**Kick-off: compact six-axis industrial arm**

A purchasing group of public technical colleges and research workshops is tendering for small handling and inspection cells. We will bid with a table-mounted, six-axis jointed arm. Plan for 200 a year. The control cabinet is a separate project; it feeds servo motors at 200 V.

What the arm must do:

- Carry 7 kg, gripped from above, with a reach of 683 mm from the first axis to the wrist centre. Design for the payload at 3 g.
- Turn at least 300° in all about its first axis. The three main axes must reach 200°/s and the three wrist axes 270°/s.
- Return to a taught point within ±0.05 mm.
- Weigh no more than 40 kg, so that two people can set it up.
- Keep base and shoulder within 240 mm of width when the arm faces forward, customers' outer leads aside. The cells are narrow.
- Hold its position when power fails.
- Survive a loaded axis running into its end at full speed. Cheap parts may be spent, the main structure may not.

It bolts to existing tables with four M10 screws on a 160 mm square. Tools fit ISO 9409-1-31.5-4-M5. The forearm needs ten signal lines of 1 A, switched air for three double-acting grippers and one unswitched air outlet, all fed inside the arm; supply air is at 3.9 bar. It must also carry a 320 g laser profile sensor. The rooms are dry and indoors; IP40 is enough.

The colleges repair their own equipment. A motor must be replaceable with hand tools, and wearing parts must be ordinary catalogue items.

The tender will be decided largely on price. Aim for a build cost of €11,000 per arm, without cabinet or sensor. Processes and suppliers are open.

# The design

**What the load asks of the joints**

The worst static case is the arm stretched level. I allow 6.3 kg for the upper arm, 3 for the elbow, 3.5 for the forearm and 1.7 for the wrist, drives included. With 7 kg at the flange, 655 mm from the shoulder axis J2, holding takes about 87 N m at J2 and 38 N m at the elbow, J3. A load centred 100 mm further out adds 7 N m to each. J1 carries no weight in torque, but it swings about 7.1 kg m². To reach 262.5°/s in 0.2 s it needs 7.1 × 4.58 / 0.2 = 163 N m, plus what its own rotors take.

Repeatability settles the gear type. A planetary gear with 3 arcminutes of play would free the wrist by 0.00087 × 683 = 0.6 mm. I choose strain wave units on all six axes, each with a crossed roller bearing that carries the next link. They are dear, so the structure around them has to be cheap.

**A narrow shoulder and a clear path for the leads**

The reach divides into a 108 mm forward offset of J2, a 285 mm upper arm and 290 mm from elbow to wrist centre. J4 crosses J3, and the last three axes meet in one point, which keeps the controller's geometry simple.

The first real choice is where the motors go. In line with its gear, the J2 motor would end 74 + 7 + 2 + 114 = 197 mm from the middle of the arm. The other cheek needs 88 mm up to its screw heads, so the shoulder would be 285 mm wide against the 240 allowed. I lay the motor beside the joint, 140 mm down the slanted shoulder, and join them with a toothed belt. The shoulder is then 200 mm over its covers. J1, J3, J4 and J5 get belts too, all 1:1; J6 has room for its motor in line. Belts also let me buy ordinary flange motors instead of hollow ones, which serves the price.

The second choice is how leads and air pass the joints. A loop outside is simple, but it snags in a narrow cell. Inside, J1 and J4 get hollow gears with bores of 36 and 19 mm. The gears of J2, J3 and J5 have no bore, so those links sit in forks: gear in one cheek, and in the other a ball bearing on a hollow journal with 52, 43 or 29 mm free. The second bearing also relieves the gear of side load.

**Motor, gear and bearing, joint by joint**

A motor gives its watts at 3000 rpm and three times that torque at peak. I count 75% through belt and gear, and cap the result at the gear's rating.

- J1: 400 W, 100:1, 95 N m rated and 286 peak, against 163 plus its rotors. With everything at 3 g its bearing sees about 340 N m of tilt and is rated for 580.
- J2: 400 W, 120:1, 115 rated against 87 held. The peak of 217 leaves 130 N m to accelerate.
- J3: 200 W, 100:1, 48 rated against 38 held, 107 peak.
- J4 and J5: 100 W each, 80:1 and 100:1, 19 and 24 rated. A load centred 100 mm beyond the flange asks 7 × 9.81 × 0.18 = 12.4.
- J6: 50 W, 50:1, 6 rated, which holds 7 kg up to 87 mm off its axis.

J4 is decided by tilt. The payload at 3 g is 206 N, and with its centre 100 mm beyond the flange the bearing sees about 100 N m, forearm and wrist included. A cup unit of size 17 carries about half of what the hat unit does. I take the hat unit, rated for 124.

Every motor has a spring brake, so no axis drops when power fails, as long as its belt holds.

**Structure for 200 arms a year**

Motors and gears alone weigh 14.5 kg, so about 25 kg is left for the rest. That calls for light metal. Milling hollow links from solid aluminium would waste most of the metal and much machine time. I choose A356 sand castings with walls of mostly 5 to 8 mm. Cores form the motor bays and forks, patterns are affordable at 200 a year, and milling is left to seats, rims, grooves and holes. Opposite pilots of a fork are bored in one holding, or the support bearing would fight the gear. That bearing also has 0.5 mm to slide on its journal.

The side covers of shoulder and upper arm are thin castings. The four covers of elbow, forearm and wrist are sintered from PA12, which spares four moulds. Lids and motor plates are laser cut, pulleys and journals turned. Slots in the motor plates tension the belts. At J2 the belt leaves at 39°, and plate screws 6 mm off the motor's centre line would put one right under a strand; at 16 mm a key reaches it between the strands.

**Ending a run-away**

A steel nose on one link runs in a groove of its neighbour at J1, J2, J3 and J5, and meets a buffer half a degree beyond the software limit. J1 at full speed brings ½ × 7.1 × 4.58² = 75 J, and I estimate 39 J more in its rotors. The 3 mm of urethane that fit into the groove would have to take that at 114 / 0.003 = 38 kN. The J1 nose is therefore a tough 42CrMo4 pin that bends: 10.5 kN over 11 mm takes 115 J. At J2, about 58 J upset a soft aluminium buffer by 2.3 mm. Both are then renewed, at J2 together with the support bearing. J3 and J5 get urethane buffers and stop screws sized only for peak torque and weight.

**Leads, air, assembly**

One harness runs from the rear box to the wrist, tied on both sides of each joint that it passes. It is tied on the axes of J1 and J4 and twists along 180 and 200 mm, at most 190° / 0.2 m = 950° a metre. That shears the skin of a 4 mm hose by 3.3%. Two hoses feed three valves and one plain outlet on the forearm; ten signal lines end in two capped M8 sockets. The sensor stands on a plate on three posts. Its signals would fill both sockets and leave the grippers none, so they run with its supply in a cable of 14 cores. That cable and two spare leads for a camera run along the outside, where they can be changed without opening the arm.

Assembly goes from the base outward: J1 motor and gear, shoulder, upper arm set into its fork, then elbow, forearm and wrist. The forked joints take their gear from the left and their journal from the right. The deck lid goes on before the upper arm. After the wrist the harness is threaded, then the other covers close; tool plate, sensor and outer leads come last. The belts of J2, J3 and J5 lie behind one cover each. Those of J1 and J4 encircle the harness, which has to be drawn back to change them.

**Check against the brief**

- 7 kg gripped from above: met by calculation. For any attitude I would release 6 kg until tests are done.
- Reach 683 mm: met, 108 + 285 + 290.
- 3 g: missed until the shoulder's corners are strengthened and the gears of J2, J3 and J5 settled, then to be tested. The bearings of J1 and J4 carry it on assumed catalogue ratings, which the gear maker must confirm. With J1 and J2 accelerating together I estimate 55 MPa at the shoulder's worst corner, against about 60 in fatigue. That margin is thin and needs a test. The shoulder's sharp corners need larger radii and thicker metal, worked out for this load and for J2's stop. With the load centred 100 mm beyond the flange, J5 needs 206 × 0.18 = 37 N m for the load alone, the whole of its gear's peak rating. With the links at 3 g too, J3 needs 206 × 0.47 + 3 × 13 = 136 against 107, and J2 206 × 0.755 + 3 × 42 = 282 against 217; with the load at the flange it is still 115 and 261. These three joints need stronger gears, unless the purchasing group accepts that the controller caps the acceleration at 2 g, weight included: 137 × 0.18 = 25 N m at J5, 137 × 0.47 + 2 × 13 = 90 at J3 and 137 × 0.755 + 2 × 42 = 187 at J2.
- First axis: met, 340°.
- Speeds: 240°/s at the slowest main axis and 300°/s at the slowest wrist axis, provided motors and gears run to 5000 rpm; to be tested. J4 rolls fully only with the elbow open.
- ±0.05 mm: to be tested.
- 40 kg: 35.5 kg estimated as drawn, with sensor and tool plate, which leaves 4.5 kg for further brakes, stops, stronger gears and thicker metal; to be weighed.
- Width 240 mm: met as drawn, 200 mm over the covers and 205 over the outer lead anchor; J2's further brake and stronger gear may together add 35 at most.
- Holding at power failure: missed in part. Every axis has a brake, still to be tested, and J2's must hold 94 / 120 = 0.8 N m. It acts through the belt, so a torn belt would let the arm drop. J2 and J3 need a further spring brake on the gear's input shaft, within the 240 mm; its seat over the belt has to be worked out, and so does whether J4 and J5 need one.
- Run-away: missed in part. J1 and J2 are designed for it and need a crash test, but J1's pin has only 1 J to spare, and a motor that still pushes at its peak adds 286 × 0.011 / 0.068 = 46 J. So it and J2's buffer must be sized again with that push and the weight of the further brakes, stops and stronger gears; the shoulder's sharpest corners may yield locally at J2's stop, which the brief forbids, so they must be strengthened before the crash test, and the shoulder is inspected for cracks afterwards. J3 and J5 are not sized for full speed. J4 and J6 have no hard stop, so a run-away of J4 twists the harness. J3, J4 and J5 need yielding stops, sized from their energy at full speed; J4 must then turn less than 360° in all.
- Table and tool faces: met, with four 12 mm holes for M10 on a 160 mm square and four M5 threads on a 31.5 mm circle. The tool plate, which has gripper threads of its own, comes off to free the standard tool face.
- Signals, air and sensor: met. With the sensor fitted, both signal sockets stay free for grippers, 2 × 5 = 10 lines of 1 A. The hoses' life in twist is to be tested.
- IP40: to be tested.
- Repair: motors and belts come out with hand tools, to be tried in a workshop. At J2 and J3 the further brake will sit outside the pulley and come off before the belt, so the arm must be propped first. The J1 and J4 belts are slow work, and so is the J6 motor, which comes out through the nose after flange and gear. Belts, bearings and seals are catalogue items; motors are ordered with tapped flanges, and the stops' buffers and pin are our own spares, so the call for catalogue parts is missed there. Would the purchasing group accept a spare set with each arm, and motors supplied by us?
- €11,000: not costed; all pieces, bought units and assembly hours have to be priced before we bid. Sand castings, flange motors with belts, laser-cut plates and sintered covers serve it.

The first castings are X-rayed where the base's box meets its column and in the upper arm's gear seat, since small voids are likely there.

I have not yet drawn the changes asked for above into the model that follows. Brakes, stops, the three gears and the shoulder's corners hold up its release.

design.py (build123d, millimetres) builds the pieces and their assembly, and ends with product, the parts list, where each made piece names the folder of its shop programs. Its other words: bodies: what moves as one, the first standing still; joins: how the copies of a body hold; joints: a tree, each at 0 in the pose drawn; couples: gears, screws, belts and cables; order: each copy with the way it comes from, and how far; show: about six seconds of the product at work; stands: false if it is held, hung or bolted down; mounted: what a wall, door or bench holds; part_of: the larger machine; yearly: how many are made in a year; spec: the ratings, loads, sizes and flows of such a product; drives: what moves each axis; tools: tool points with their payload; harnesses: wires and cables with their ends, holds and runs, cut to length. Part 1 of 5:

FILE: design.py
"""Compact six-axis industrial arm: 7 kg payload, 683 mm reach."""
import math
from bisect import bisect
from collections import namedtuple
from functools import cache
from itertools import accumulate

from build123d import *


# ---------------------------------------------------------------- axes
j2_x, j2_z = 108, 355
arm_length, forearm_length, wrist_length = 285, 290, 80
pose = {"J1": 0, "J2": -2, "J3": 141, "J4": 0, "J5": 41, "J6": 0}  # 0: the whole arm stretched upright
# The 235 degrees of J2 lie as the slanted shoulder allows; J3 folds back as far as the sockets and the sensor on the forearm let it
limits = {"J1": (-170, 170), "J2": (-82.5, 152.5), "J3": (-128, 142.5), "J4": (-190, 190), "J5": (-120, 120), "J6": (-360, 360)}
payload = 7  # kg
overrun, overtravel = 0.5, 3  # degrees from a software limit to its buffer, and to the end of the buffer's stroke

# ---------------------------------------------------------------- shop sizes
draft, stock, lead_in, play, tight, gap = 1.2, 2, 0.5, 0.04, 0.02, 2
edge_break = 0.3  # on the milled rims that a hand meets
Thread = namedtuple("Thread", "pitch drill clear sink")
METRIC = {3: Thread(0.5, 2.5, 3.4, 6), 4: Thread(0.7, 3.3, 4.5, 8), 5: Thread(0.8, 4.2, 5.5, 9.5), 6: Thread(1, 5, 6.6, 11),
          8: Thread(1.25, 6.8, 9, 14), 10: Thread(1.5, 8.5, 12, 21), 12: Thread(1.75, 10.2, 13.5, 20), 14: Thread(2, 12, 15.5, 24)}

# ---------------------------------------------------------------- drives
# Servo flanges: 60 square (pilot 50, holes on 70) and 40 square (pilot 30, holes on 46), ordered with their holes tapped.
Frame = namedtuple("Frame", "side diagonal pilot circle bolts thread shaft plate plate_thread lobe_r ear_r ear ears")
FRAME_60 = Frame(60, 80, 50, 70, 4, 4, 14, 4, 5, 6.5, 6.5, 39, (-6, 6))
FRAME_40 = Frame(40, 53, 30, 46, 4, 3, 8, 2.5, 3, 4, 5.5, 27, (-4.5, 4.5))
FRAME_J1 = FRAME_60._replace(ears=(-10, 10))  # room for its long slots
FRAME_J2 = FRAME_60._replace(ear_r=8, ears=(-16, 16))  # a key reaches its screws past the slanting belt
Motor = namedtuple("Motor", "watts amps frame stator brake encoder collar shaft socket_way grams")
MOTORS = {"J1": Motor(400, 2.8, FRAME_J1, 68, 26, 20, 9, 30, (0, -1, 0), (900, 300, 400, 100)),
          "J2": Motor(400, 2.8, FRAME_J2, 68, 26, 20, 9, 30, (0, 0, -1), (900, 300, 400, 100)),
          "J3": Motor(200, 1.6, FRAME_60, 48, 26, 20, 9, 30, (0, 0, -1), (600, 200, 400, 100)),
          "J4": Motor(100, 1.0, FRAME_40, 44, 24, 16, 5, 20, (-1, 0, 0), (300, 90, 170, 50)),
          "J5": Motor(100, 1.0, FRAME_40, 44, 24, 16, 5, 20, (0, -1, 0), (300, 90, 170, 50)),
          "J6": Motor(50, 0.6, FRAME_40, 34, 24, 16, 6, 20, (0, 0, -1), (210, 60, 170, 50))}
# Strain wave units with crossed rollers. Bolt patterns are (circle, count, thread); length runs from the flange to the output face.
# Each housing is as long as the stock unit's of its size and build: 53, 52, 38, 36, 29.5 and 34 without the input hub. A flexspline is size / 10 inches across.
# The rollers of a hat unit run round its gear, so it bears twice the tilting moment (N m) of a cup unit: J4 sees 100 with the payload at 3 g.
Reducer = namedtuple("Reducer", "build size ratio moment flange thick pilot length cap cap_high bolts output output_bolts shaft shaft_end bore grams")
REDUCERS = {"J1": Reducer("hollow hat", 32, 100, 580, 138, 26, 113, 16, 110, 11, (125, 12, 6), 96, (80, 8, 8), 45, 58, 36, (2500, 750, 440)),
            "J2": Reducer("high-torque cup", 25, 120, 156, 107, 7, 86, 43, 70, 2, (96, 8, 5), 66, (42, 8, 8), 28, 11, 0, (1000, 320, 280)),
            "J3": Reducer("high-torque cup", 20, 100, 91, 90, 4.5, 72, 33, 60, 0.5, (82, 12, 4), 54, (32, 8, 6), 28, 5.5, 0, (620, 190, 160)),
            "J4": Reducer("high-torque hollow hat", 17, 80, 124, 80, 17, 67, 12, 56, 7, (74, 12, 3), 60, (44, 8, 4), 25, 42, 19, (530, 270, 130)),
            "J5": Reducer("flat cup", 17, 100, 64, 74, 4, 62, 18, 61, 7.5, (68, 8, 3), 46, (27, 8, 3), 22, 12, 0, (320, 100, 100)),
            "J6": Reducer("cup", 14, 50, 41, 56, 23, 44, 11, 0, 0, (50, 4, 3), 39, (31.5, 6, 3), 16, 22, 8, (260, 100, 50))}
generator_hub = 7  # J6 has no input shaft: its wave generator sits on the motor's, and slides out of the open unit with it
# HTD belts: pitch, pitch line over the tips, groove width and depth, belt width and back.
Tooth = namedtuple("Tooth", "pitch line groove depth width back")
HTD_5M, HTD_3M = Tooth(5, 0.57, 3.2, 2.2, 9, 1.7), Tooth(3, 0.38, 1.9, 1.25, 6, 1.2)
Belt = namedtuple("Belt", "tooth teeth length")
BELTS = {"J1": Belt(HTD_5M, 36, 450), "J2": Belt(HTD_5M, 24, 400), "J3": Belt(HTD_5M, 24, 470),
         "J4": Belt(HTD_3M, 36, 225), "J5": Belt(HTD_3M, 36, 300)}
centres = {joint: (b.length - b.teeth * b.tooth.pitch) / 2 for joint, b in BELTS.items()}
# Hubs are keyed to DIN 6885; one set screw bears on the key and a second, a quarter turn on, takes up the play.
# The 3.8 N m of a 400 W motor press its key into the hub with 25 MPa. Servo shafts of 8 come with a key of 3, and so do the thin hollow shafts.
Key = namedtuple("Key", "side long sunk")
KEY_5, KEY_3, key_start, key_roof = Key(5, 16, 3), Key(3, 12, 1.8), 1.5, 0.3
Hub = namedtuple("Hub", "d length bore thread key")
motor_thread_deep, pulley_thread_deep, pulley_sink, adapter_sink = 8, 6, 3.5, 3.2
HUB_60, HUB_40, HUB_J1, HUB_J4 = Hub(32, 10, 14, 4, KEY_5), Hub(21, 6, 8, 3, KEY_3), Hub(58, 8, 45, 3, KEY_3), Hub(36, 7, 25, 3, KEY_3)
MOTOR_HUBS, INPUT_HUBS = {joint: HUB_40 if MOTORS[joint].frame is FRAME_40 else HUB_60 for joint in BELTS}, {"J1": HUB_J1, "J4": HUB_J4}
pulley_rim, pulley_lip, pulley_spigot, pulley_bolts, shaft_flat, belt_take_up = 1, 2, 8, (16, 3, 3), 0.5, 3
j1_push_in = 8  # the J1 belt has to pass over a pulley's rim, for which its motor comes 6.4 nearer
# Support side of a forked joint: bearing and journal.
Support = namedtuple("Support", "bearing bore outside wide grams pilot flange thick way bolts")
SUPPORTS = {"J2": Support("6812", 60, 78, 10, 100, 65, 86, 4, 52, (77, 4, 4)),
            "J3": Support("6810", 50, 65, 7, 50, 54, 69, 3, 43, (62, 4, 3)),
            "J5": Support("6707", 35, 44, 5, 16, 38, 51, 2.5, 29, (45, 4, 3))}
# Hard stops: a steel nose at radius r runs in a groove of the other link, and meets a buffer at each end. The nose is round, or an arc
# of span degrees to each side; reach runs from the centre of its end to that of the groove's end.
# Peak torque and weight press J1, J2, J3 and J5 on with 4.2, 5.8, 3.4 and 1.5 kN, which yields nothing; J3 and J5 are sized for that alone.
# J1 and J2 also end a run-away at full speed, stretched and loaded, in a piece that yields at a known force and is then renewed.
Stop = namedtuple("Stop", "r angle nose deep span reach", defaults=[0, 2.5])
STOPS = {"J1": Stop(68, 39, 10, 8), "J2": Stop(53, 84, 16, 12, 10, 24), "J3": Stop(42.5, 90, 10, 8), "J5": Stop(31.5, 150, 6, 4)}
# J1 brings 75 J and its rotors 39. The tough pin's tapered stem bends at 10.5 kN, by 11 mm or 9.2 degrees; that puts 140 MPa on the groove's
# end, 45 of shear on the web behind it (6061 yields at 240) and 135 on the pin's socket (A356 at 180).
StopPin = namedtuple("StopPin", "nose_long root free collar collar_high shank grip room")
J1_PIN = StopPin(10, 13.5, 40, 23, 2, 20, 38, 26)
# J2 brings 43 J, its rotors and its fall 15. The block upsets the waist of a soft aluminium buffer by 2.3 mm, at 20 to 31 kN, before the links
# meet; that puts 160 MPa on the groove's end, 150 on the cheek's slot and 7.4 kN on a screw. The support bearing is renewed with the buffer.
StopBlock = namedtuple("StopBlock", "grip flange screw_span thread fit")
J2_BLOCK, j2_buffer_waist = StopBlock(13, 8, 32, 6, 0.1), 9
StopScrew = namedtuple("StopScrew", "thread pitch grip head high key")
STOP_SCREWS = {"J3": StopScrew(12, 1.25, 9.5, 16, 5, 6), "J5": StopScrew(8, 1, 10, 12, 5, 4)}
stop_play, buffer_foot, buffer_squeeze, glue_gap, output_recess = 0.5, 2, 0.2, 0.1, 2
# Mastering, with all axes at 0: a pin goes through both links of J1, J2, J3 and J5, in the last three on the circle of the stop; a key lies in a slot
# across J4; a gauge on the tool flange's pilot and pin keys into the slot in the wrist's nose.
master_d, master_deep, master_slot, datum_d = 4, 4, (8, 1.5), 10
MASTER_ANGLE, j1_master = {"J2": 299, "J3": 290, "J5": 315}, (0, 79)
bearing_float, bearing_shoulder = 0.5, 1.5  # the reducer locates the link; the support bearing slides on its journal
seal_oversize, lip_squeeze = 0.3, 0.6  # on the diameter
WASHERS = {3: (3.2, 7, 0.5), 4: (4.3, 9, 0.8), 5: (5.3, 10, 1), 10: (10.5, 20, 2)}  # ISO 7089: bore, outside, thickness

# ---------------------------------------------------------------- base
foot_side, foot_high, foot_corner, foot_pitch = 200, 15, 12, 160
foot_bolt, foot_washer = 30, WASHERS[10][2]
table_z = foot_bolt - foot_washer - foot_high  # the table's top lies this far over the tips of the foot bolts
foot_dowels, foot_dowel_d = [(-66, -92), (-66, 92)], 6
notch_wide, notch_high = 35, 2.5
base_gate_x = -52
column_r, column_top, column_wall, column_bore, column_rim = 87, 187, 8, 146, 20
pad_wide, pad_high, pad_y, pad_z, pad_pitch, pad_blend = 100, 21, 90, 169, 84, 50
box_rear, box_half, box_bottom, box_slope, box_wall = -186, 69.5, 3, 6, 8
box_top = 179  # over the J1 motor
j1_motor_x, j1_motor_z = -centres["J1"], 125
lid_size, lid_opening, lid_pitch, lid_thick = (82, 118), (68, 96), (66, 108), 2
panel_x, panel_z, panel_size, panel_opening, panel_pitch, panel_thick = -183, 71, (124, 112), (116, 86), (108, 100), 4
hatch_y, hatch_at, hatch_size, hatch_opening, hatch_pitch = 67, (-134, 54), (88, 72), (82, 51), (64, 61)
floor_d, floor_opening, floor_z, floor_bolts = 144, 120, 5, (133, 4, 4)
socket_spots = {"Power": (42, 97), "Signal": (-42, 97), "User": (-42, 61)}
socket_d, socket_flange, socket_thick, socket_pitch, socket_back, socket_front = 26, 34, 2.5, 27, 10, 16
plug_grip, plug_long = 9, 44
air_inlets, inlet_d, inlet_pitch, inlet_hex, inlet_nut, inlet_back, inlet_front = [(-50, 36), (-35, 36)], 9, 0.75, 11, 2.5, 17, 9
hose_d, hose_bore, air_bar = 4, 2.5, 3.9
earth_stud, base_earth, outer_earth = (12, 100), (40, 0), (40, 140)
EARTH_WASHERS = {3: (3.2, 6, 1), 4: (4.3, 8, 1)}  # DIN 6798 A, pressed flat
rib_start, rib_wide, rib_z, rib_thick = 14, 24, 11, 8  # it carries the cable bracket and the earth screw
board_size, board_pitch, board_hole, board_thick, board_lift, standoff_d = (78, 46), (70, 38), 3.2, 1.6, 8, 4.2
board_sockets = {"J1": (-14.5, 18.5), "J2": (19.5, 18.5)}  # pin 1
board_cells, cell_pegs, cell_peg_d = [(-24, -13.2), (-24, 4.8)], [(2.75, 6), (49.2, -6)], 2.6  # plus ends of the AA holders
ring_top, ring_spigot, ring_bolts, ring_seal = 208, 4, (160, 12, 5), (105, 120, 7)
j1_seat = column_top - ring_spigot
j1_pin_tip = ring_top - STOPS["J1"].deep + stop_play
j1_pin_seat = j1_pin_tip + J1_PIN.free + J1_PIN.collar_high
ring_dowel_angles, ring_dowel_d, ring_dowel_long = (60, 180), 6, 20  # unevenly spaced, so that the ring goes on one way only
dowel_slot_long = 7  # the second stands in a slot that points at the first, so that their distance may stray by 0.5
diamond_d, diamond_land, diamond_narrow = 5.98, 1.5, 4.5  # the J1 dowel's head only clocks the shoulder, which the pilot centres
diamond_collar, diamond_collar_high, diamond_sink = 8, 2, 2.3  # its collar lies captive between the shoulder and the reducer
track_bore, track_tight, track_lead, track_lead_angle = 101, 0.08, 3, 20  # the steel ring on which the J1 seal runs
track_high = ring_top + 1 - (j1_seat + REDUCERS["J1"].length - output_recess)

# ---------------------------------------------------------------- shoulder
shoulder_slant, hub_r, lobe_r, shoulder_waist = 39, 68, 56, 52
j2_motor_x = j2_x - centres["J2"] * math.cos(math.radians(shoulder_slant))
j2_motor_z = j2_z - centres["J2"] * math.sin(math.radians(shoulder_slant))
plinth_front, plinth_rear, plinth_bottom, plinth_half = 70, -65, 217, 61
ear_half, ear_rear_z, ear_front = 82, 321, (40, 359)
strip_at, strip_slope, strip_size, strip_pitch, strip_ledge = (-5, 346), 22, (54, 8), 42, 30  # the bare strip on each ear's top edge
deck_z, deck_slope, deck_size, deck_opening, deck_pitch, deck_thick = 300.5, 5, (108, 120), (96, 86), (92, 96), 1.5
shoulder_wall, shoulder_floor, j1_web, j1_cable_way, barrel_clear = 6, 12, 8, 42, 12
hub_y, cheek_y, shoulder_half, shoulder_pocket = 61, 78, 84, 67
haunch_r, haunch_z = 51, 303  # inside each cheek a haunch sweeps from the deck up to the hub, round the heel of the arm's cover
lintel_size, lintel_drop = (80, 48), 12  # the motor goes in from the belt side, so the cable side's window is lower, under a lintel
j2_seat, j2_journal, j2_motor_y = 74, 69, 65
clamping_holes = [(-22, 228), (55.5, 264), (55.5, 285)]  # through both cheeks, under the covers: they bolt the casting to its fixture
shoulder_cover_high, cover_wall, cover_bevel, cover_seat, cover_dimple, cover_margin, cover_stock = 16, 3.2, 11, 8, 16, 7, 3
cover_relief_d, cover_relief_wall = 46, 2.7  # skimmed over the input pulley, however the core has shifted

# ---------------------------------------------------------------- upper arm
barrel_r, arm_r, arm_waist, arm_half, arm_wall = 67, 57, 59, 59, 5
fork_y, arm_pocket, gable_apex, gable_flank, gable_back = 49.5, 55.5, 105, 51.5, 40
fork_mouth, fork_flare = 53.5, 25  # the cheeks are bevelled inside where the forearm folds in
arm_cover_high, arm_cover_start, arm_cover_corner, arm_cover_waist = 17, 70.5, 49, 54
arm_screw_x, arm_screw_z = 50.5, 146
j3_motor_z, j3_motor_y = arm_length - centres["J3"], 41

# ---------------------------------------------------------------- elbow
elbow_rear, elbow_front, elbow_top, elbow_rim, elbow_half, elbow_wall = -88, 75, 61, -50, 47.5, 5
elbow_cover_bottom, elbow_cover_heel, elbow_cover_front, elbow_cover_seat, small_wall = -82.5, -60, 62, 5.5, 2.5
elbow_bevel = (2, 9)  # deep and high, along the seam of the cover
elbow_screws = [(x, y) for x in (-70, 49) for y in (-36, 36)]
lamp_at, eye_at, fitting_seat = (33, -14), (42, 16), elbow_top - 1.5
lamp_thread, eye_thread, fine_pitch = 9, 13.5, 1
j4_seat, j4_wall, j4_motor_x = 66, 8, 29
j4_block_long, j4_block_inner, j4_block_outer, j4_block_holes, j4_block_screw_y = 20, 22.5, 39, (7, 16), 34
elbow_bracket_x, elbow_bracket_high, elbow_bracket_top, elbow_tie_x = -59, 47, 19, -48  # its top lies just under J4

# ---------------------------------------------------------------- forearm
neck_x, forearm_half = elbow_front + gap, 59
# Along the forearm: half height, half width, and how full the section is (2: an ellipse).
FOREARM = [(75, 47.5, 47.5, 2), (95, 50, 47.5, 2.6), (120, 51, 48, 3.6), (142, 51, 51, 4.2), (178, 51, 59, 5), (215, 49.5, 59, 5),
           (255, 45, 59, 5), (290, 40, 59, 5), (305, 37, 59, 5), (316, 30, 58, 5), (324, 21, 54, 4.5), (329, 9, 44, 4)]
forearm_wall, forearm_side, forearm_cover_x, forearm_pocket = 5, 46, 146, 42.5
slot_x, slot_y = 224, 36
forearm_screws = [(x, side * z) for x, z in ((203, 41), (272, 33)) for side in (-1, 1)]
belt_cover_screws = forearm_screws[:2] + [(243, side * 37) for side in (-1, 1)]
j5_boss_r, belt_hood_r, belt_hood_y, belt_hood_edge = 41, 28, 70, 10  # round the J5 reducer and over its belt
hump_rear, hump_front, hump_top, hump_half = 88, 116, 70, 26
tool_sockets, tool_socket_tilt, tool_socket_back, tool_socket_high = [(-11, 59.5), (11, 59.5)], 12, 7, 8
valve_x, valve_z, valve_plate, valve_opening, valve_pitch = 160.5, 49, (73, 57), (67, 41), (48, 49)
valve_block, valve_wide = (64, 38, 27), 9  # three valves of the 7 mm class lie one over the other beside their base
valve_bolts, valve_port_d = [(-18, -12), (-18, 12), (18, -12), (18, 12)], 8
valve_ports = [(x, y) for x in (-6, 6) for y in (-11, 0, 11)] + [(-17, 0)]
valve_inlets, valve_exhaust, silencer_thread = [(7.5, -11), (7.5, 11)], (18, 0), 4
shield_size, shield_opening, shield_pitch = (66, 66), 58, (40, 54)
j5_journal, j5_motor_x = 41, forearm_length - centres["J5"]
sensor_plate_z, sensor_plate_thick, post_d, post_bore = 55.5, 4, 8, 4.3
short_posts, long_post = [(203, -20, 47.5), (203, 20, 47.5)], (288, -40.5, 35.5)
sensor_x, sensor_y, sensor_size, sensor_foot, sensor_pitch, sensor_gland = 250, -53, (54, 30, 103), (58, 32, 27), 40, 91
sensor_case_screws = [(-sensor_foot[0] / 2, 14), (sensor_foot[0] / 2, 20), (-sensor_size[0] / 2, sensor_gland)]
cover_seam_x, cover_seam = 265, 0.8

# ---------------------------------------------------------------- wrist
wrist_r, wrist_half, wrist_nose_d, wrist_nose, wrist_tail, tail_half, tail_high = 37, 34, 67, 68, -36, 32.5, 30
wrist_cap_long, wrist_cap_round, wrist_cap_pitch = 25, 21, 36
j6_seat, j6_adapter, j6_seal = 32, 5, (50, 60, 4)
# Face seals in the J6 adapter shut the gear's grease in, inside all screw holes: squeezed by a quarter, in grooves filled to 80%
ORing = namedtuple("ORing", "bore cord groove_wide groove_deep")
O_RINGS = {"gear": ORing(36, 1, 1.3, 0.75), "motor": ORing(33, 1.5, 2, 1.1)}
wrist_channel_y, wrist_channel_wide, wrist_channel_end = 28.2, 26, -13  # 8.2 clear beside the J6 motor, for its leads and its plug of 6.9
# Tool flange to ISO 9409-1-31.5-4-M5.
flange_pilot, flange_recess, flange_recess_deep, flange_bolts, flange_pin = 40, 20, 6, (31.5, 4, 5), 5
flange_pilot_high, flange_sink, flange_skirt = 7, 3.5, 5.5
flange_screw_angles = [quarter + side * 14 for quarter in (90, 180, 270) for side in (-1, 1)]
tool_plate_d, tool_plate_thick, tool_plate_sink = 68, 11, 5.2
tool_plate_wide, tool_plate_bevel, tool_plate_pitch = 46, 5, (20, 48)  # with round ends it turns between cheeks and sensor at any tilt

# ---------------------------------------------------------------- cable holders
bracket_wide, bracket_foot, bracket_tongue, bracket_neck, bracket_thick, bracket_hole, bracket_pitch = 24, 19, 45, 12, 2.5, 13, 14
base_bracket_x, mount_high, mount_floor = 8, 5, 1.5
shoulder_groove = [(60, 280, 15), (83, 314, 15)]
shoulder_mount, arm_mount, forearm_mount, cheek_mount = (46, 266), (-14, 190), (151, 0, -26), (234, 0)
harness_post = (18, 12)
mount_spacer = (3.2, 8, 16)  # bore, outside, length: it lifts the forearm's tie onto J4, once the output screws behind it are in
shoulder_earth, arm_earth, elbow_earth, forearm_earth, wrist_earth, earth_boss = (68, 280), (22, 195), (-70, -20.5), (250, -18), (26, 16), 12

# ---------------------------------------------------------------- ties of the outer cables
box_tie, arm_ties, forearm_ties = (-152, 88), [(-7, 122), (-9, 278)], [(184, 2), (234, 6)]
# The loop round J1 hangs between two screwed anchors, whose screws lie under the bundle
anchor_size, anchor_reach, anchor_floor, anchor_boss, anchor_thread_deep = (32, 12), 17, 2, 11, 7.5
cover_anchor = (29 - centres["J2"], 0)  # on the shoulder cover's middle line, where its boss stands between the strands of the belt
outer_bundle, spare_bundle, tie_wide, tie_thick, tie_tail = 13.4, 14, 3.6, 1, 80
spare_high = mount_high + outer_bundle + tie_thick + spare_bundle / 4
tie_lift = 13  # the forearm's mounts are raised, so that the bundle passes the cover of the upper arm
tie_lean = {3: 0.35, 4: -0.15, 5: 0.15}  # the loop over the elbow is tied leaning outward, so that it never hangs between the links
anchors, long_tie = 2, 4  # how many mounts are screwed, and the one, counted from 0, whose tie also takes the leads that come back
Lead = namedtuple("Lead", "side path way")  # its side in the tie, its path on the forearm, and the way its plug points
SPARE_LEADS, lead_d = {"Video": Lead(1, [(83, -100, 27)], (-6, -1, 3.5)), "Supply": Lead(-1, [(100, -106, 14), (41, -119, 70)], (-8, -0.5, 6))}, 6.5


# ================================================================ modelling helpers
X, Y, Z = Vector(1, 0, 0), Vector(0, 1, 0), Vector(0, 0, 1)
UP, DOWN = (Align.CENTER, Align.CENTER, Align.MIN), (Align.CENTER, Align.CENTER, Align.MAX)

# Machined features; way points out of the metal. A Land is a milled floor with all cleared above it.
# Holes are of a kind: drill, tap (blind), tap through, ream, ream blind, flat (flat-bottomed), recess (circled) or seat (a fit, with a lead-in).
Land = namedtuple("Land", "name way face high fit", defaults=[False])  # fit: its walls get a finish pass
Holes = namedtuple("Holes", "name way mouths d depth kind fine", defaults=[None])  # fine: a thread's pitch, if it isn't the coarse one


def polar(r, angle, centre=(0, 0)):
    return centre[0] + r * math.cos(math.radians(angle)), centre[1] + r * math.sin(math.radians(angle))


def bolt_circle(bolts, centre=(0, 0), start=None):
    """The spots of a (circle, count, thread) pattern, which straddles the axes unless it is given a start angle."""
    circle, count, _ = bolts
    return [polar(circle / 2, (180 / count if start is None else start) + 360 * k / count, centre) for k in range(count)]


def corners(pitch, centre=(0, 0)):
    return [(centre[0] + i * pitch[0] / 2, centre[1] + j * pitch[1] / 2) for i, j in ((1, 1), (-1, 1), (-1, -1), (1, -1))]


def on_x(x, spots):
    return [Vector(x, y, z) for y, z in spots]


def on_y(y, spots):
    return [Vector(x, y, z) for x, z in spots]


def on_z(z, spots):
    return [Vector(x, y, z) for x, y in spots]


def at_x(x):
    return Plane.YZ.offset(x)


def at_y(y):
    return Plane.XZ.offset(-y)


def at_z(z):
    return Plane.XY.offset(z)


def box_of(size, r, centre=(0, 0)):
    """The corner circles of a rounded rectangle."""
    return [(*spot, r) for spot in corners((size[0] - 2 * r, size[1] - 2 * r), centre)]


def outline(circles, inset=0):
    """The face inside a band that runs anticlockwise round circles (x, y, r); a negative r bends it inward."""
    rounds = [(Vector(x, y), r - inset) for x, y, r in circles]
    if len(rounds) == 1:
        return Face(Wire.make_circle(rounds[0][1], Plane(rounds[0][0])))
    leave = [math.atan2((b - a).Y, (b - a).X) - math.acos((ra - rb) / (b - a).length) for (a, ra), (b, rb) in zip(rounds, rounds[1:] + rounds[:1])]
    arcs = []
    for (centre, r), start, end in zip(rounds, leave[-1:] + leave[:-1], leave):
        turn = (end - start) % math.tau if r > 0 else -((start - end) % math.tau)
        arcs.append([centre + Vector(math.cos(start + turn * t), math.sin(start + turn * t)) * r for t in (0, 0.5, 1)])
    return Face(Wire([edge for arc, after in zip(arcs, arcs[1:] + arcs[:1]) for edge in (Edge.make_three_point_arc(*arc), Edge.make_line(arc[2], after[0]))]))


def disc(d, centre=(0, 0)):
    return outline([(*centre, d / 2)])


def panel(size, r, centre=(0, 0)):
    return outline(box_of(size, r, centre))


def arc_slot(r, start, end, wide):
    with BuildSketch() as slot:
        SlotArc(Edge.make_three_point_arc(*(polar(r, a) for a in (start, (start + end) / 2, end))), wide)
    return slot.face()


def slab(circles, half, edge=0, inset=0, taper=draft):
    """A side outline drawn out to both sides of y = 0, with draft and rounded edges; the outline holds at its two faces."""
    with BuildPart() as body:
        extrude(Plane.XZ * outline(circles, inset - half * math.tan(math.radians(taper))), half, both=True, taper=taper)
        if edge:
            sides = body.faces().sort_by(Axis.Y)
            fillet(sides[0].edges() + sides[-1].edges(), edge)
    return body.part


def block(face, way, length, edge):
    """A prism with both its rims rounded."""
    with BuildPart() as body:
        extrude(face, length, dir=way)
        ends = body.faces().sort_by(Axis((0, 0, 0), way))
        fillet(ends[0].edges() + ends[-1].edges(), edge)
    return body.part


def chamfered(profile):
    """The corners (r, z) of a half section; a third number chamfers that corner."""
    points = []
    for before, corner, after in zip(profile[-1:] + profile[:-1], profile, profile[1:] + profile[:1]):
        here = Vector(corner[:2])
        points += [here + (Vector(other[:2]) - here).normalized() * corner[2] for other in (before, after)] if len(corner) > 2 else [here]
    return [(p.X, p.Y) for p in points]


def half_section(profile):
    return Plane.XZ * Face(Wire.make_polygon(chamfered(profile)))


def thread_of(holes):
    return METRIC[holes.d]._replace(pitch=holes.fine, drill=holes.d - holes.fine) if holes.fine else METRIC[holes.d]


def tap_drill_depth(holes):
    return holes.depth + (3 * thread_of(holes).pitch if holes.kind == "tap" else 0)


def hole_profile(holes):
    r, deep = holes.d / 2, holes.depth
    if holes.kind == "tap":
        core, floor = thread_of(holes).drill / 2, tap_drill_depth(holes)
        return [(0, 0), (0, -floor - core * math.tan(math.radians(20))), (core, -floor), (core, -deep), (r, -deep), (r, 0)]
    if holes.kind == "ream blind":
        return [(0, 0), (0, -deep - 0.6 - r * math.tan(math.radians(20))), (r, -deep - 0.6), (r, 0)]
    if holes.kind == "seat":
        return [(0, 0), (0, -deep), (r, -deep), (r, -lead_in), (r + lead_in, 0)]
    return [(0, 0), (0, -deep), (r, -deep), (r, 0)]


def machine(features):
    """Cuts lands and holes out of the part that is being built."""
    for feature in features:
        if isinstance(feature, Land):
            extrude(feature.face, feature.high, dir=feature.way, mode=Mode.SUBTRACT)
        else:
            cutter = Solid.revolve(half_section(hole_profile(feature)), 360, Axis.Z)
            add([Plane(mouth, z_dir=feature.way).location * cutter for mouth in feature.mouths], mode=Mode.SUBTRACT)


def oval(x, high, wide, n):
    """The section across X at x, by its half sizes; both sides lean in from y = 0 by twice the draft."""
    edges, lean = [], wide * math.tan(math.radians(2 * draft))
    for side in (1, -1):
        turns = [k * math.pi / 400 for k in range(401)]
        rise = [math.sin(t) ** (2 / n) if 0 < k < 400 else 0 for k, t in enumerate(turns)]
        fine = [Vector(x, side * wide * r, (high - lean * r) * math.copysign(abs(math.cos(t)) ** (2 / n), math.cos(t))) for t, r in zip(turns, rise)]
        run = [0, *accumulate((b - a).length for a, b in zip(fine, fine[1:]))]
        spots = [(bisect(run, s := run[-1] * k / 12) - 1, s) for k in range(1, 12)]
        points = [fine[0], *(fine[i] + (fine[i + 1] - fine[i]) * ((s - run[i]) / (run[i + 1] - run[i])) for i, s in spots), fine[-1]]
        ways = [Vector(0, way * side * wide, -lean).normalized() * (run[-1] / 12) for way in (1, -1)]
        edges.append(Edge.make_spline(points, ways, parameters=list(range(13)), scale=False))
    return Wire(edges)


def flowing(rows, wall=0, count=24):
    """A loft through rows of ovals, taken at even steps on curves that never overshoot them; with wall, the room inside."""
    rows = [(min(x, rows[-1][0] - wall), high - wall, wide - wall, n) for x, high, wide, n in rows]
    steps = [math.hypot(b[0] - a[0], max(abs(b[1] - a[1]), abs(b[2] - a[2]))) for a, b in zip(rows, rows[1:])]
    rates = [[(v - u) / h for u, v in zip(a, b)] for a, b, h in zip(rows, rows[1:], steps)]
    slopes = [rates[0], *([2 * p * q / (p + q) if p * q > 0 else 0 for p, q in zip(a, b)] for a, b in zip(rates, rates[1:])), rates[-1]]
    sections = []
    for i in range(count):
        s, k = i * sum(steps) / (count - 1), 0
        while k < len(steps) - 1 and s > steps[k]:
            s, k = s - steps[k], k + 1
        t, h = s / steps[k], steps[k]
        sections.append(oval(*((1 + 2 * t) * (1 - t) ** 2 * a + t * (1 - t) ** 2 * h * p + t * t * (3 - 2 * t) * b + t * t * (t - 1) * h * q
                               for a, b, p, q in zip(rows[k], rows[k + 1], slopes[k], slopes[k + 1]))))
    return Solid.make_loft(sections)


# ================================================================ what the joints share
def plate_slots(frame, centre=(0, 0), turned=False):
    spots = [(side * frame.ear, along) for side in (-1, 1) for along in frame.ears]
    return [(centre[0] + (b if turned else a), centre[1] + (a if turned else b)) for a, b in spots]


def motor_window(frame, centre):
    return panel((frame.side + 5, frame.side + 5), 8, centre)


def dowel_spot(joint, centre=(0, 0)):
    """The pin that clocks a link on its reducer's output lies between two of the screws."""
    unit = REDUCERS[joint]
    return polar(unit.output / 2 - dowel_d(joint) / 2 - 2.5, 22.5 if joint == "J6" else 0, centre)


def dowel_d(joint):
    return {"J1": 6, "J2": 6, "J3": 4}.get(joint, 3)


def stop_arc(span, wider=0):
    """An arc with round ends on the circle of the J2 stop, span degrees to each side of it."""
    stop = STOPS["J2"]
    return arc_slot(stop.r, stop.angle - span, stop.angle + span, stop.nose + wider)


def stop_block_spots(centre=(0, 0)):
    return [polar(STOPS["J2"].r, STOPS["J2"].angle + side * J2_BLOCK.screw_span, centre) for side in (-1, 1)]


def cheek_cuts(joint, centre, seat, journal, inner):
    """A fork's two cheeks: the reducer's pilot on +y; the journal's, the stop and the mastering hole on -y."""
    unit, support, stop = REDUCERS[joint], SUPPORTS[joint], STOP_SCREWS.get(joint, J2_BLOCK)
    if joint in STOP_SCREWS:
        for_stop = [Holes("stop screw", -Y, on_y(-inner - stop.grip, [stop_spot(joint, centre)]), stop.thread, stop.grip, "tap through", stop.pitch)]
    else:
        for_stop = [Land("stop block seat", -Y, at_y(-inner - stop.grip) * Pos(centre) * stop_arc(stop.screw_span, 1), stop.flange + stock),
                    Land("stop block slot", -Y, at_y(1 - inner) * Pos(centre) * stop_arc(STOPS[joint].span, stop.fit), stop.grip + 1, fit=True),
                    Holes("stop block screws", -Y, on_y(-inner - stop.grip, stop_block_spots(centre)), stop.thread, stop.grip, "tap through")]
    return [Holes("reducer pilot", Y, on_y(seat, [centre]), unit.pilot, seat - inner + 1, "seat"),
            Holes("reducer screws", Y, on_y(seat, flange_spots(joint, centre)), unit.bolts[2], seat - inner, "tap through"),
            Holes("journal pilot", -Y, on_y(-journal, [centre]), support.pilot, journal - inner + 1, "seat"),
            Holes("journal screws", -Y, on_y(-journal, journal_spots(joint, centre)), support.bolts[2], journal - inner, "tap through"),
            *for_stop,
            Holes("mastering hole", -Y, on_y(-inner - stop.grip, [polar(STOPS[joint].r, MASTER_ANGLE[joint], centre)]), master_d, stop.grip, "ream")]


def groove_ends(joint):
    """For each end of a stop groove, the angles at which the nose meets the buffer and at which the groove's round end lies."""
    stop, (low, high) = STOPS[joint], limits[joint]
    zero, beyond = stop.angle + HUB_TURN.get(joint, 0), math.degrees(2 * math.asin(stop.reach / 2 / stop.r))
    return [[zero + limit + side * (stop.span + overrun + more) for more in (0, beyond)] for side, limit in ((-1, low), (1, high))]


def groove_cuts(joint, face, way):
    """The stop groove in a link's face, and a pocket for each buffer's foot."""
    stop, ends = STOPS[joint], [end for _, end in groove_ends(joint)]
    wide, floor = stop.nose + 2 * stop_play, Pos(way * -stop.deep) * face.location
    return [Land("stop groove", way, floor * arc_slot(stop.r, *ends, wide), stop.deep),
            Holes("buffer pockets", way, [(floor * Pos(*polar(stop.r, end))).position for end in ends], wide - 1, buffer_foot, "flat")]


def hub_cuts(joint, half, face, web):
    """The link inside a fork: its web on the reducer's output at y = face, its bearing and its stop groove on -y.
    The datum hole is reamed together with the bearing seat, and the output pilot is centred on it."""
    unit, support = REDUCERS[joint], SUPPORTS[joint]
    master = polar(STOPS[joint].r, MASTER_ANGLE[joint] + HUB_TURN.get(joint, 0))
    return [Holes("reducer clearance", Y, on_y(half, [(0, 0)]), unit.pilot + 2, half - face - output_recess, "recess"),
            Holes("output pilot", Y, on_y(face + output_recess, [(0, 0)]), unit.output, output_recess, "seat"),
            Holes("output screws", Y, on_y(face, bolt_circle(unit.output_bolts)), METRIC[unit.output_bolts[2]].clear, web + stock, "drill"),
            Holes("output dowel", Y, on_y(face, [dowel_spot(joint)]), dowel_d(joint) - tight, web + stock + 1, "ream"),
            Holes("bearing seat", -Y, on_y(-half, [(0, 0)]), support.outside - tight, support.wide, "seat"),
            Holes("relief for the inner ring", -Y, on_y(support.wide - half, [(0, 0)]), support.outside - 2 * bearing_shoulder, 1, "recess"),
            Holes("face for the output screws", -Y, on_y(face - web - stock, [(0, 0)]), unit.output_bolts[0] + METRIC[unit.output_bolts[2]].sink + 1, stock, "recess"),
            Holes("datum hole", -Y, on_y(face - web, [(0, 0)]), datum_d, web + output_recess + 1, "ream"),
            Holes("mastering hole", -Y, on_y(-half, [master]), master_d, master_deep, "ream blind"),
            *groove_cuts(joint, at_y(-half), -Y)]


def master_key_slot(half, edge_x):
    """It lies along x on a link's left side, and runs out over the edge."""
    long, deep = master_slot
    return Land("mastering slot", Y, at_y(half - deep) * panel((2 * long, master_d), master_d / 2 - 0.3, (edge_x, 0)), deep + 1)


BELT_ANGLE = {"J2": 180 + shoulder_slant, "J3": 270, "J5": 180}  # from the joint to its motor
FLANGE_TURN = {"J2": 22.5, "J3": 0, "J5": 0}  # so that the belt passes between the screw heads
HUB_TURN = {"J3": -90}  # the elbow's x lies along the upper arm's z when J3 is at 0
JOURNAL_REACH = {"J2": j2_journal - arm_half, "J3": arm_pocket - elbow_half, "J5": j5_journal - wrist_half}  # from a journal's flange to its bearing


def flange_spots(joint, centre):
    return bolt_circle(REDUCERS[joint].bolts, centre, BELT_ANGLE[joint] + 180 / REDUCERS[joint].bolts[1] + FLANGE_TURN[joint])


def journal_spots(joint, centre):
    return bolt_circle(SUPPORTS[joint].bolts, centre, BELT_ANGLE[joint] + 45)


def stop_spot(joint, centre):
    return polar(STOPS[joint].r, STOPS[joint].angle, centre)


j1_face = j1_seat + REDUCERS["J1"].length
j2_face, j2_web = j2_seat - REDUCERS["J2"].length, 8
j3_face, j3_web = arm_pocket - REDUCERS["J3"].length, 6
j4_face, j4_web = j4_seat + REDUCERS["J4"].thick + REDUCERS["J4"].length, 6
j5_face, j5_web = forearm_side - REDUCERS["J5"].length, 4
j6_face = j6_seat + j6_adapter + REDUCERS["J6"].thick + REDUCERS["J6"].length


# ================================================================ base (origin: on J1, at the table)
BOX_TOP = Plane(Pos(j1_motor_x, 0, box_top) * Rot(0, -box_slope, 0))
LID_SEAT = BOX_TOP.offset(-lid_thick)
OUTER_EARTH = Plane(Pos(box_rear, 0, box_bottom) * Rot(Y=draft) * Pos(0, *outer_earth) * Rot(Y=-90))
BOX_ANCHOR = Plane(Pos(0, -box_half, box_bottom) * Rot(X=-draft) * Plane((box_tie[0], 0, box_tie[1]), (4, 0, 1), -Y).location)
base_bracket_screws = [(base_bracket_x + bracket_hole, side * bracket_pitch / 2) for side in (-1, 1)]
ring_dowels = [polar(ring_bolts[0] / 2, angle) for angle in ring_dowel_angles]
column_foot_r = column_r + (column_top - box_bottom) * math.tan(math.radians(draft))


def rear_box(wall):
    with BuildPart() as body:
        plan = box_of((-box_rear - 1.3 * wall, 2 * (box_half - wall)), 9, ((box_rear + 1.3 * wall) / 2, 0))
        extrude(at_z(box_bottom + 0.75 * wall) * outline(plan), column_top - box_bottom - wall - 1, taper=draft)
        split(bisect_by=BOX_TOP.offset(-1.25 * wall), keep=Keep.BOTTOM)
        split(bisect_by=at_x(-column_r / 3), keep=Keep.BOTTOM)
        roof = [face for face in body.faces() if face.normal_at().Z > 0.9]
        fillet([edge for face in roof for edge in face.edges() if abs(edge.center().Y) > 1 or edge.center().X < j1_motor_x], 4)
    return body.part


@cache
def base_skin():
    with BuildPart() as skin:
        plan = at_z(box_bottom) * panel((foot_side, foot_side), foot_corner)
        extrude(plan, foot_high - box_bottom + 1, taper=draft)
        fillet(skin.faces().sort_by(Axis.Z)[-1].edges(), 2)
        extrude(-plan, box_bottom + stock, taper=draft)
        extrude(at_z(box_bottom) * disc(2 * column_foot_r), column_top + stock - box_bottom, taper=draft)
        fillet([edge for edge in skin.edges().filter_by(GeomType.CIRCLE) if edge.radius > column_r + 1], 5)
        add(rear_box(0))
        pads = at_z(pad_z - pad_high / 2) * panel((pad_wide, 2 * pad_y), 3)
        extrude(pads, pad_high, taper=draft)
        loft([at_z(pad_z - pad_high / 2 - pad_blend) * panel((pad_wide / 4, 2 * column_r), 3), pads])  # they run down into the column
    return skin.part


@cache
def base_room():
    inside, mouth = column_r + 1 - column_wall, column_bore / 2 - stock
    with BuildPart() as room:
        add(rear_box(box_wall))
        extrude(at_z(j1_motor_z - 8) * panel((88, 2 * box_half), 5, (j1_motor_x - 14, 0)), 8 + stock, mode=Mode.SUBTRACT)  # motor shelf, open toward J1
        extrude(at_z(column_top - column_rim) * disc(2 * column_r), column_rim, mode=Mode.SUBTRACT)
        extrude(disc(2 * inside), foot_high, mode=Mode.SUBTRACT)  # ledge for the floor plate
        for x in (j1_motor_x, j1_motor_x + j1_push_in):
            extrude(at_z(j1_motor_z - 10) * motor_window(FRAME_J1, (x, 0)), 15)
        revolve(half_section([(0, -25), (floor_opening / 2, -25), (floor_opening / 2, foot_high), (inside + 2, foot_high, 4), (inside, column_top - column_rim - 12),
                              (mouth, column_top - column_rim), (mouth, column_top + 25), (0, column_top + 25)]), Axis.Z)
        add(block(at_z(rib_z - stock) * panel((inside, rib_wide), 4, (rib_start + inside / 2, 0)), Z, rib_thick + stock, 1.5), mode=Mode.SUBTRACT)
        extrude(at_z(box_top - 20) * panel(lid_opening, 6, (j1_motor_x, 0)), 50)
        extrude(at_x(panel_x) * outline(box_of(panel_size, 6, (0, panel_z)), -1), 6, dir=-X)  # seat and window of the connector plate
        extrude(at_x(panel_x + 13) * panel(panel_opening, 7, (0, panel_z)), 15, dir=-X)
        extrude(at_y(hatch_y) * outline(box_of(hatch_size, 6, hatch_at), -1), 5, dir=Y)  # seat and window of the battery hatch
        extrude(at_y(hatch_y - 12) * panel(hatch_opening, 4.5, hatch_at), 14, dir=Y)
    return room.part


def base_cuts():
    motor, panel_at = (j1_motor_x, 0), (0, panel_z)
    pads = [cut for way in (Y, -Y) for cut in (
        Holes("transport threads", way, on_y(way.Y * pad_y, [(-pad_pitch / 2, pad_z), (pad_pitch / 2, pad_z)]), 8, 12, "tap"),
        Holes("transport pin hole", way, on_y(way.Y * pad_y, [(0, pad_z)]), 6, 4, "drill"))]
    return [Land("sole", -Z, panel((foot_side + 80, foot_side + 80), 40), stock + 1),
            *(Land("pry notch", -Z, at_z(notch_high) * panel((notch_wide, 36), 9, (0, side * foot_side / 2)), notch_high) for side in (-1, 1)),
            Land("gate", -Z, at_z(foot_high + 1) * panel((60, 26), 12, (base_gate_x, foot_side / 2 + 12.6)), foot_high + 1),
            Holes("floor plate recess", -Z, [Vector()], floor_d + 1, floor_z, "recess"),
            Holes("floor plate screws", -Z, on_z(floor_z, bolt_circle(floor_bolts)), floor_bolts[2], foot_high - floor_z, "tap through"),
            Land("rib", -Z, at_z(rib_z) * panel((42, rib_wide + 12), 9, (rib_start + 15, 0)), stock + 1),
            Holes("bracket screws", -Z, on_z(rib_z, base_bracket_screws), 3, rib_thick, "tap through"),
            Holes("earth screw", -Z, on_z(rib_z, [base_earth]), 4, rib_thick, "tap through"),
            Holes("foot bolts", -Z, on_z(0, corners((foot_pitch, foot_pitch))), METRIC[10].clear, foot_high + 1, "drill"),
            Holes("foot dowels", -Z, on_z(0, foot_dowels), foot_dowel_d, foot_high + 1, "ream"),
            Land("column top", Z, at_z(column_top) * disc(2 * column_r + 70), stock + 1),
            Holes("ring pilot", Z, on_z(column_top, [(0, 0)]), column_bore, ring_spigot + 1, "seat"),
            Holes("ring screws", Z, on_z(column_top, bolt_circle(ring_bolts)), ring_bolts[2], 12, "tap"),
            Holes("ring dowels", Z, on_z(column_top, ring_dowels), ring_dowel_d - tight, ring_dowel_long / 2, "ream blind"),
            Holes("foot spot faces", Z, on_z(foot_high + 1, corners((foot_pitch, foot_pitch))), METRIC[10].sink, 1, "flat"),
            Land("motor shelf", Z, at_z(j1_motor_z) * panel((lid_opening[0] - 1, lid_opening[1] - 2), 9, motor), stock + 1),
            Holes("motor plate screws", Z, on_z(j1_motor_z, plate_slots(FRAME_J1, motor, True)), 5, 8, "tap through"),
            Land("lid seat", LID_SEAT.z_dir, LID_SEAT * outline(box_of(lid_size, 6), -0.5), lid_thick + 0.5),
            Holes("lid screws", LID_SEAT.z_dir, [LID_SEAT.from_local_coords(spot) for spot in corners(lid_pitch)], 4, 9, "tap through"),
            Holes("connector plate screws", -X, on_x(panel_x, corners(panel_pitch, panel_at)), 4, 9, "tap"),
            Holes("earth terminal", OUTER_EARTH.z_dir, [OUTER_EARTH.origin], 4, 11, "tap through"),
            Holes("anchor screw", BOX_ANCHOR.z_dir, [BOX_ANCHOR.from_local_coords((anchor_reach, 0))], 4, box_wall + 0.5, "tap through"),
            Holes("hatch screws", Y, on_y(hatch_y, corners(hatch_pitch, hatch_at)), 4, 8, "tap through"),
            *pads]


def casting(skin, room, cuts):
    with BuildPart() as piece:
        add(skin)
        add(room, mode=Mode.SUBTRACT)
        machine(cuts)
    return piece.part


def make_base():
    return casting(base_skin(), base_room(), base_cuts())


# ================================================================ shoulder (origin: on J1, at the table)
J2_AT, J2_MOTOR = (j2_x, j2_z), (j2_motor_x, j2_motor_z)
J1_STOP = stop_spot("J1", (0, 0))
j2_stop_seat, shoulder_earth_y = hub_y + J2_BLOCK.grip, shoulder_pocket + 1
DECK = Plane(Pos(0, 0, deck_z) * Rot(Y=deck_slope))
# A cheek and its cover, about J2, with x pointing away from the motor.
CHEEK = [(0, 0, hub_r), (-74, shoulder_waist + 90, -90), (-centres["J2"], 0, lobe_r), (-74, -shoulder_waist - 90, -90)]
CHEEK_SCREWS = [polar(hub_r - cover_margin, a) for a in (-90, 0, 90)] + [polar(lobe_r - cover_margin + 1, a, (-centres["J2"], 0)) for a in (90, 180, 270)]


def slanted(spots):
    return [(*polar(y, shoulder_slant + 90, polar(x, shoulder_slant, J2_AT)), *rest) for x, y, *rest in spots]


EAR = [(plinth_rear + 8, plinth_bottom + 9, 8), (0, plinth_bottom + 9, 8), (ear_front[0], ear_front[1] - 8, 8), (plinth_rear + 8, ear_rear_z - 6, 8)]
STRIP_LEDGE = [(*polar(y, strip_slope + 90, polar(x, strip_slope, strip_at)), r) for x, y, r in box_of((strip_size[0] + 16, strip_ledge), 3, (5, -strip_ledge / 2))]
STRIP_SEATS = [Plane(Pos(strip_at[0], side * (shoulder_half + stock), strip_at[1]) * Rot(Y=-strip_slope) * Rot(X=-side * draft) * Pos(0, -side * (stock + 3)) * Rot(Z=90 - side * 90))
               for side in (1, -1)]
strip_screws = [(side * strip_pitch / 2, 0) for side in (-1, 1)]
PLINTH = box_of((plinth_front - plinth_rear - 4, deck_z + 12 - plinth_bottom), 7, ((plinth_front + plinth_rear + 4) / 2, (deck_z + 12 + plinth_bottom) / 2))


@cache
def shoulder_skin():
    with BuildPart() as skin:
        add(slab(slanted(CHEEK), shoulder_half + stock))
        add(slab(EAR, ear_half, 4))
        add(slab(STRIP_LEDGE, shoulder_half + stock))
        add(slab(PLINTH, plinth_half - 1, 4))
        neck = ring_seal[0] + 2 * stock
        sole = slab(box_of((2 * neck, 60), 5, (0, j1_face - output_recess - 1 + 30)), neck / 2 + 1)
        add(Solid.make_cylinder(neck / 2, 40, at_z(j1_face - 10)) & sole)
    return skin.part


def over_deck(rear, front, wall=0):
    """Side view of the space over the deck, which lies along the arm when that is right back."""
    return Pos(0, deck_z) * Rot(Z=-deck_slope) * panel((front - rear, 200), 3, ((front + rear) / 2, 100 - wall))


def arm_sweep(wall=0):
    """Side view of where the arm's covers pass between the cheeks: over the deck and round the hub."""
    with BuildSketch() as sweep:
        add(over_deck(-300, j2_x - 15, wall))
        add(disc(2 * (hub_r - wall), J2_AT), mode=Mode.SUBTRACT)
    return sweep.face()


def haunch():
    """Side view of the web that ties a hub back over the motor's window to the rear of the plinth."""
    z = haunch_z + haunch_r
    x = j2_x - math.sqrt((hub_r + haunch_r) ** 2 - (j2_z - z) ** 2)
    with BuildSketch() as web:
        Polygon((plinth_rear, haunch_z), (plinth_rear, j2_motor_z), (j2_x, j2_motor_z), J2_AT, (x, z), (x, haunch_z), align=None)
        add(disc(2 * haunch_r, (x, z)), mode=Mode.SUBTRACT)
    return web.face()

@cache
def shoulder_room():
    wall, floor = shoulder_wall, j1_face + shoulder_floor
    with BuildSketch() as pocket:
        add(outline(slanted(CHEEK), wall - 1))
        add(arm_sweep(wall - 1), mode=Mode.SUBTRACT)
        add(motor_window(FRAME_60, J2_MOTOR))
        with Locations(*slanted(CHEEK_SCREWS)):
            Circle(5.5, mode=Mode.SUBTRACT)
    with BuildPart() as room:
        add(slab(PLINTH, plinth_half - wall, 0, wall - 1, 0))
        split(bisect_by=DECK.offset(-wall), keep=Keep.BOTTOM)
        extrude(Plane.XZ * disc(2 * (barrel_r + barrel_clear + wall), J2_AT), hub_y, both=True, mode=Mode.SUBTRACT)
        add(block(at_z(floor + stock) * disc(96), Z, 20, 3))
        boss = J1_PIN.room / 2 + 4  # for the stop pin, in the plinth's corner
        extrude(at_z(plinth_bottom) * panel((3 * boss, 3 * boss), boss, [v + boss / 2 for v in J1_STOP]), deck_z - plinth_bottom, mode=Mode.SUBTRACT)
        extrude(DECK.offset(-12) * panel(deck_opening, 20), 14)
        extrude(at_y(-shoulder_pocket - 1) * motor_window(FRAME_60, J2_MOTOR), 2 * shoulder_pocket + 2, dir=Y)
        extrude(Pos(j2_motor_x, 0, j2_motor_z) * Face.make_rect(FRAME_60.side + 5, 2 * hub_y), 45)
        extrude(at_y(-shoulder_pocket - 1) * panel((30, 30), 8, (j2_motor_x, plinth_bottom + wall + 16)), 22, dir=Y)  # cable way under the motor
        for way in (Y, -Y):
            extrude(at_y(way.Y * shoulder_pocket) * pocket.face(), 40, dir=way)
        lintel = panel(lintel_size, 3, (j2_motor_x, deck_z)) - motor_window(FRAME_60, (j2_motor_x, j2_motor_z - lintel_drop))
        extrude(at_y(-shoulder_pocket) * lintel, shoulder_pocket - plinth_half + wall, dir=Y, mode=Mode.SUBTRACT)
        for way, seat in ((Y, j2_seat), (-Y, j2_journal)):
            extrude(at_y(way.Y * hub_y) * disc(2 * hub_r - 4, J2_AT), seat + stock - hub_y, dir=way, mode=Mode.SUBTRACT)
        for pad, seat in ((Pos(J2_AT) * stop_arc(J2_BLOCK.screw_span, 7), j2_stop_seat), (disc(earth_boss, shoulder_earth), shoulder_earth_y)):
            extrude(at_y(-seat - stock) * pad, seat + stock - hub_y, dir=Y, mode=Mode.SUBTRACT)
        extrude(Plane.XZ * disc(REDUCERS["J2"].pilot - 2 * stock, J2_AT), shoulder_half, dir=Y)
        extrude(Plane.XZ * disc(SUPPORTS["J2"].pilot - 2 * stock, J2_AT), shoulder_half, dir=-Y)
        # the fork
        extrude(Plane.XZ * (arm_sweep() - haunch()), cheek_y, both=True)
        extrude(Plane.XZ * disc(2 * (barrel_r + barrel_clear), J2_AT), hub_y, both=True)
        extrude(Plane.XZ * over_deck(-40, 250), hub_y, both=True)
        extrude(Plane.XZ * panel((200, 300), 6, (plinth_front + 99, deck_z + 60)), hub_y, both=True)
    return room.part


def shoulder_cuts():
    unit, floor, sole = REDUCERS["J1"], j1_face + shoulder_floor, j1_face - output_recess
    with BuildSketch() as round_neck:
        Circle(ring_seal[0] / 2 + 18)
        Circle((track_bore + track_tight) / 2, mode=Mode.SUBTRACT)
    screws_in_bosses = slanted(CHEEK_SCREWS)
    screw_over_deck = screws_in_bosses.pop(3)
    plate_screws, deck_screws = on_y(j2_motor_y, plate_slots(FRAME_J2, J2_MOTOR)), [DECK.from_local_coords(spot) for spot in corners(deck_pitch)]
    rims = [cut for way in (Y, -Y) for cut in (
        Holes("clamping holes", way, on_y(way.Y * shoulder_pocket, clamping_holes), METRIC[6].clear, shoulder_pocket, "drill"),
        Land("cover rim", way, at_y(way.Y * shoulder_half) * outline(slanted(CHEEK), -35), stock + 1),
        Holes("cover screws", way, on_y(way.Y * shoulder_half, screws_in_bosses), 4, 7.5, "tap"),
        Holes("cover screw over the deck", way, on_y(way.Y * shoulder_half, [screw_over_deck]), 4, shoulder_half - cheek_y, "tap through"))]
    return [Land("sole", -Z, at_z(sole) * disc(190), 4),
            Land("seat of the seal track", -Z, at_z(sole + track_high) * round_neck.face(), track_high, fit=True),
            Holes("output pilot", -Z, on_z(sole, [(0, 0)]), unit.output, output_recess, "seat"),
            Holes("cable way", -Z, on_z(j1_face, [(0, 0)]), j1_cable_way, shoulder_floor + stock + 1, "recess"),
            Holes("output screws", -Z, on_z(j1_face, bolt_circle(unit.output_bolts)), METRIC[8].clear, shoulder_floor + stock, "drill"),
            Holes("dowel collar seat", -Z, on_z(j1_face, [dowel_spot("J1")]), diamond_collar + 0.5, diamond_sink, "flat"),
            Holes("output dowel", -Z, on_z(j1_face, [dowel_spot("J1")]), dowel_d("J1") - tight, shoulder_floor + stock + 1, "ream"),
            Holes("room for the stop pin to bend", -Z, on_z(ring_top + 1, [J1_STOP]), J1_PIN.room, j1_pin_seat - ring_top - 1, "flat"),
            Holes("stop pin", -Z, on_z(j1_pin_seat, [J1_STOP]), J1_PIN.shank - 2 * tight, J1_PIN.grip, "ream blind"),
            Holes("mastering hole", -Z, on_z(ring_top + 1, [j1_master]), master_d, shoulder_wall + 2, "ream"),
            *rims,
            Holes("reducer flange seat", Y, on_y(j2_seat + stock + 1, [J2_AT]), REDUCERS["J2"].flange + 2, stock + 1, "recess"),
            Land("motor pad", Y, at_y(j2_motor_y) * Pos(J2_MOTOR) * outline(plate_outline(FRAME_J2), -1.5), shoulder_half - j2_motor_y),
            Holes("rear motor plate screws", Y, plate_screws[:2], 5, 11, "tap through"),
            Holes("front motor plate screws", Y, plate_screws[2:], 5, 9, "tap"),
            Holes("journal flange seat", -Y, on_y(-j2_stop_seat - stock, [J2_AT]), SUPPORTS["J2"].flange + 1, j2_stop_seat + stock - j2_journal, "recess"),
            Holes("earth screw seat", -Y, on_y(-shoulder_earth_y - stock, [shoulder_earth]), earth_boss + 2, stock, "flat"),
            Holes("earth screw", -Y, on_y(-shoulder_earth_y, [shoulder_earth]), 4, 8, "tap"),
            *cheek_cuts("J2", J2_AT, j2_seat, j2_journal, hub_y),
            Land("cable groove", -Y, at_y(-cheek_y - 2.5) * outline(shoulder_groove), shoulder_half - cheek_y),
            Holes("tie mount screw", -Y, on_y(-shoulder_pocket, [shoulder_mount]), 3, 7, "tap"),
            Holes("output screw seats", Z, on_z(floor + 2 * stock, bolt_circle(unit.output_bolts)), METRIC[8].sink, shoulder_floor + 2 * stock - j1_web, "flat"),
            Holes("deck screws", DECK.z_dir, deck_screws[:1], 3, shoulder_wall, "tap"),
            Holes("deck screws", DECK.z_dir, deck_screws[1:], 3, shoulder_wall, "tap through"),
            *(Holes("strip screws", seat.z_dir, [seat.from_local_coords(spot) for spot in strip_screws], 3, 6, "tap") for seat in STRIP_SEATS)]


def make_shoulder():
    return casting(shoulder_skin(), shoulder_room(), shoulder_cuts())


Cover = namedtuple("Cover", "circles high screws pulley more_cuts bosses", defaults=[(), ()])
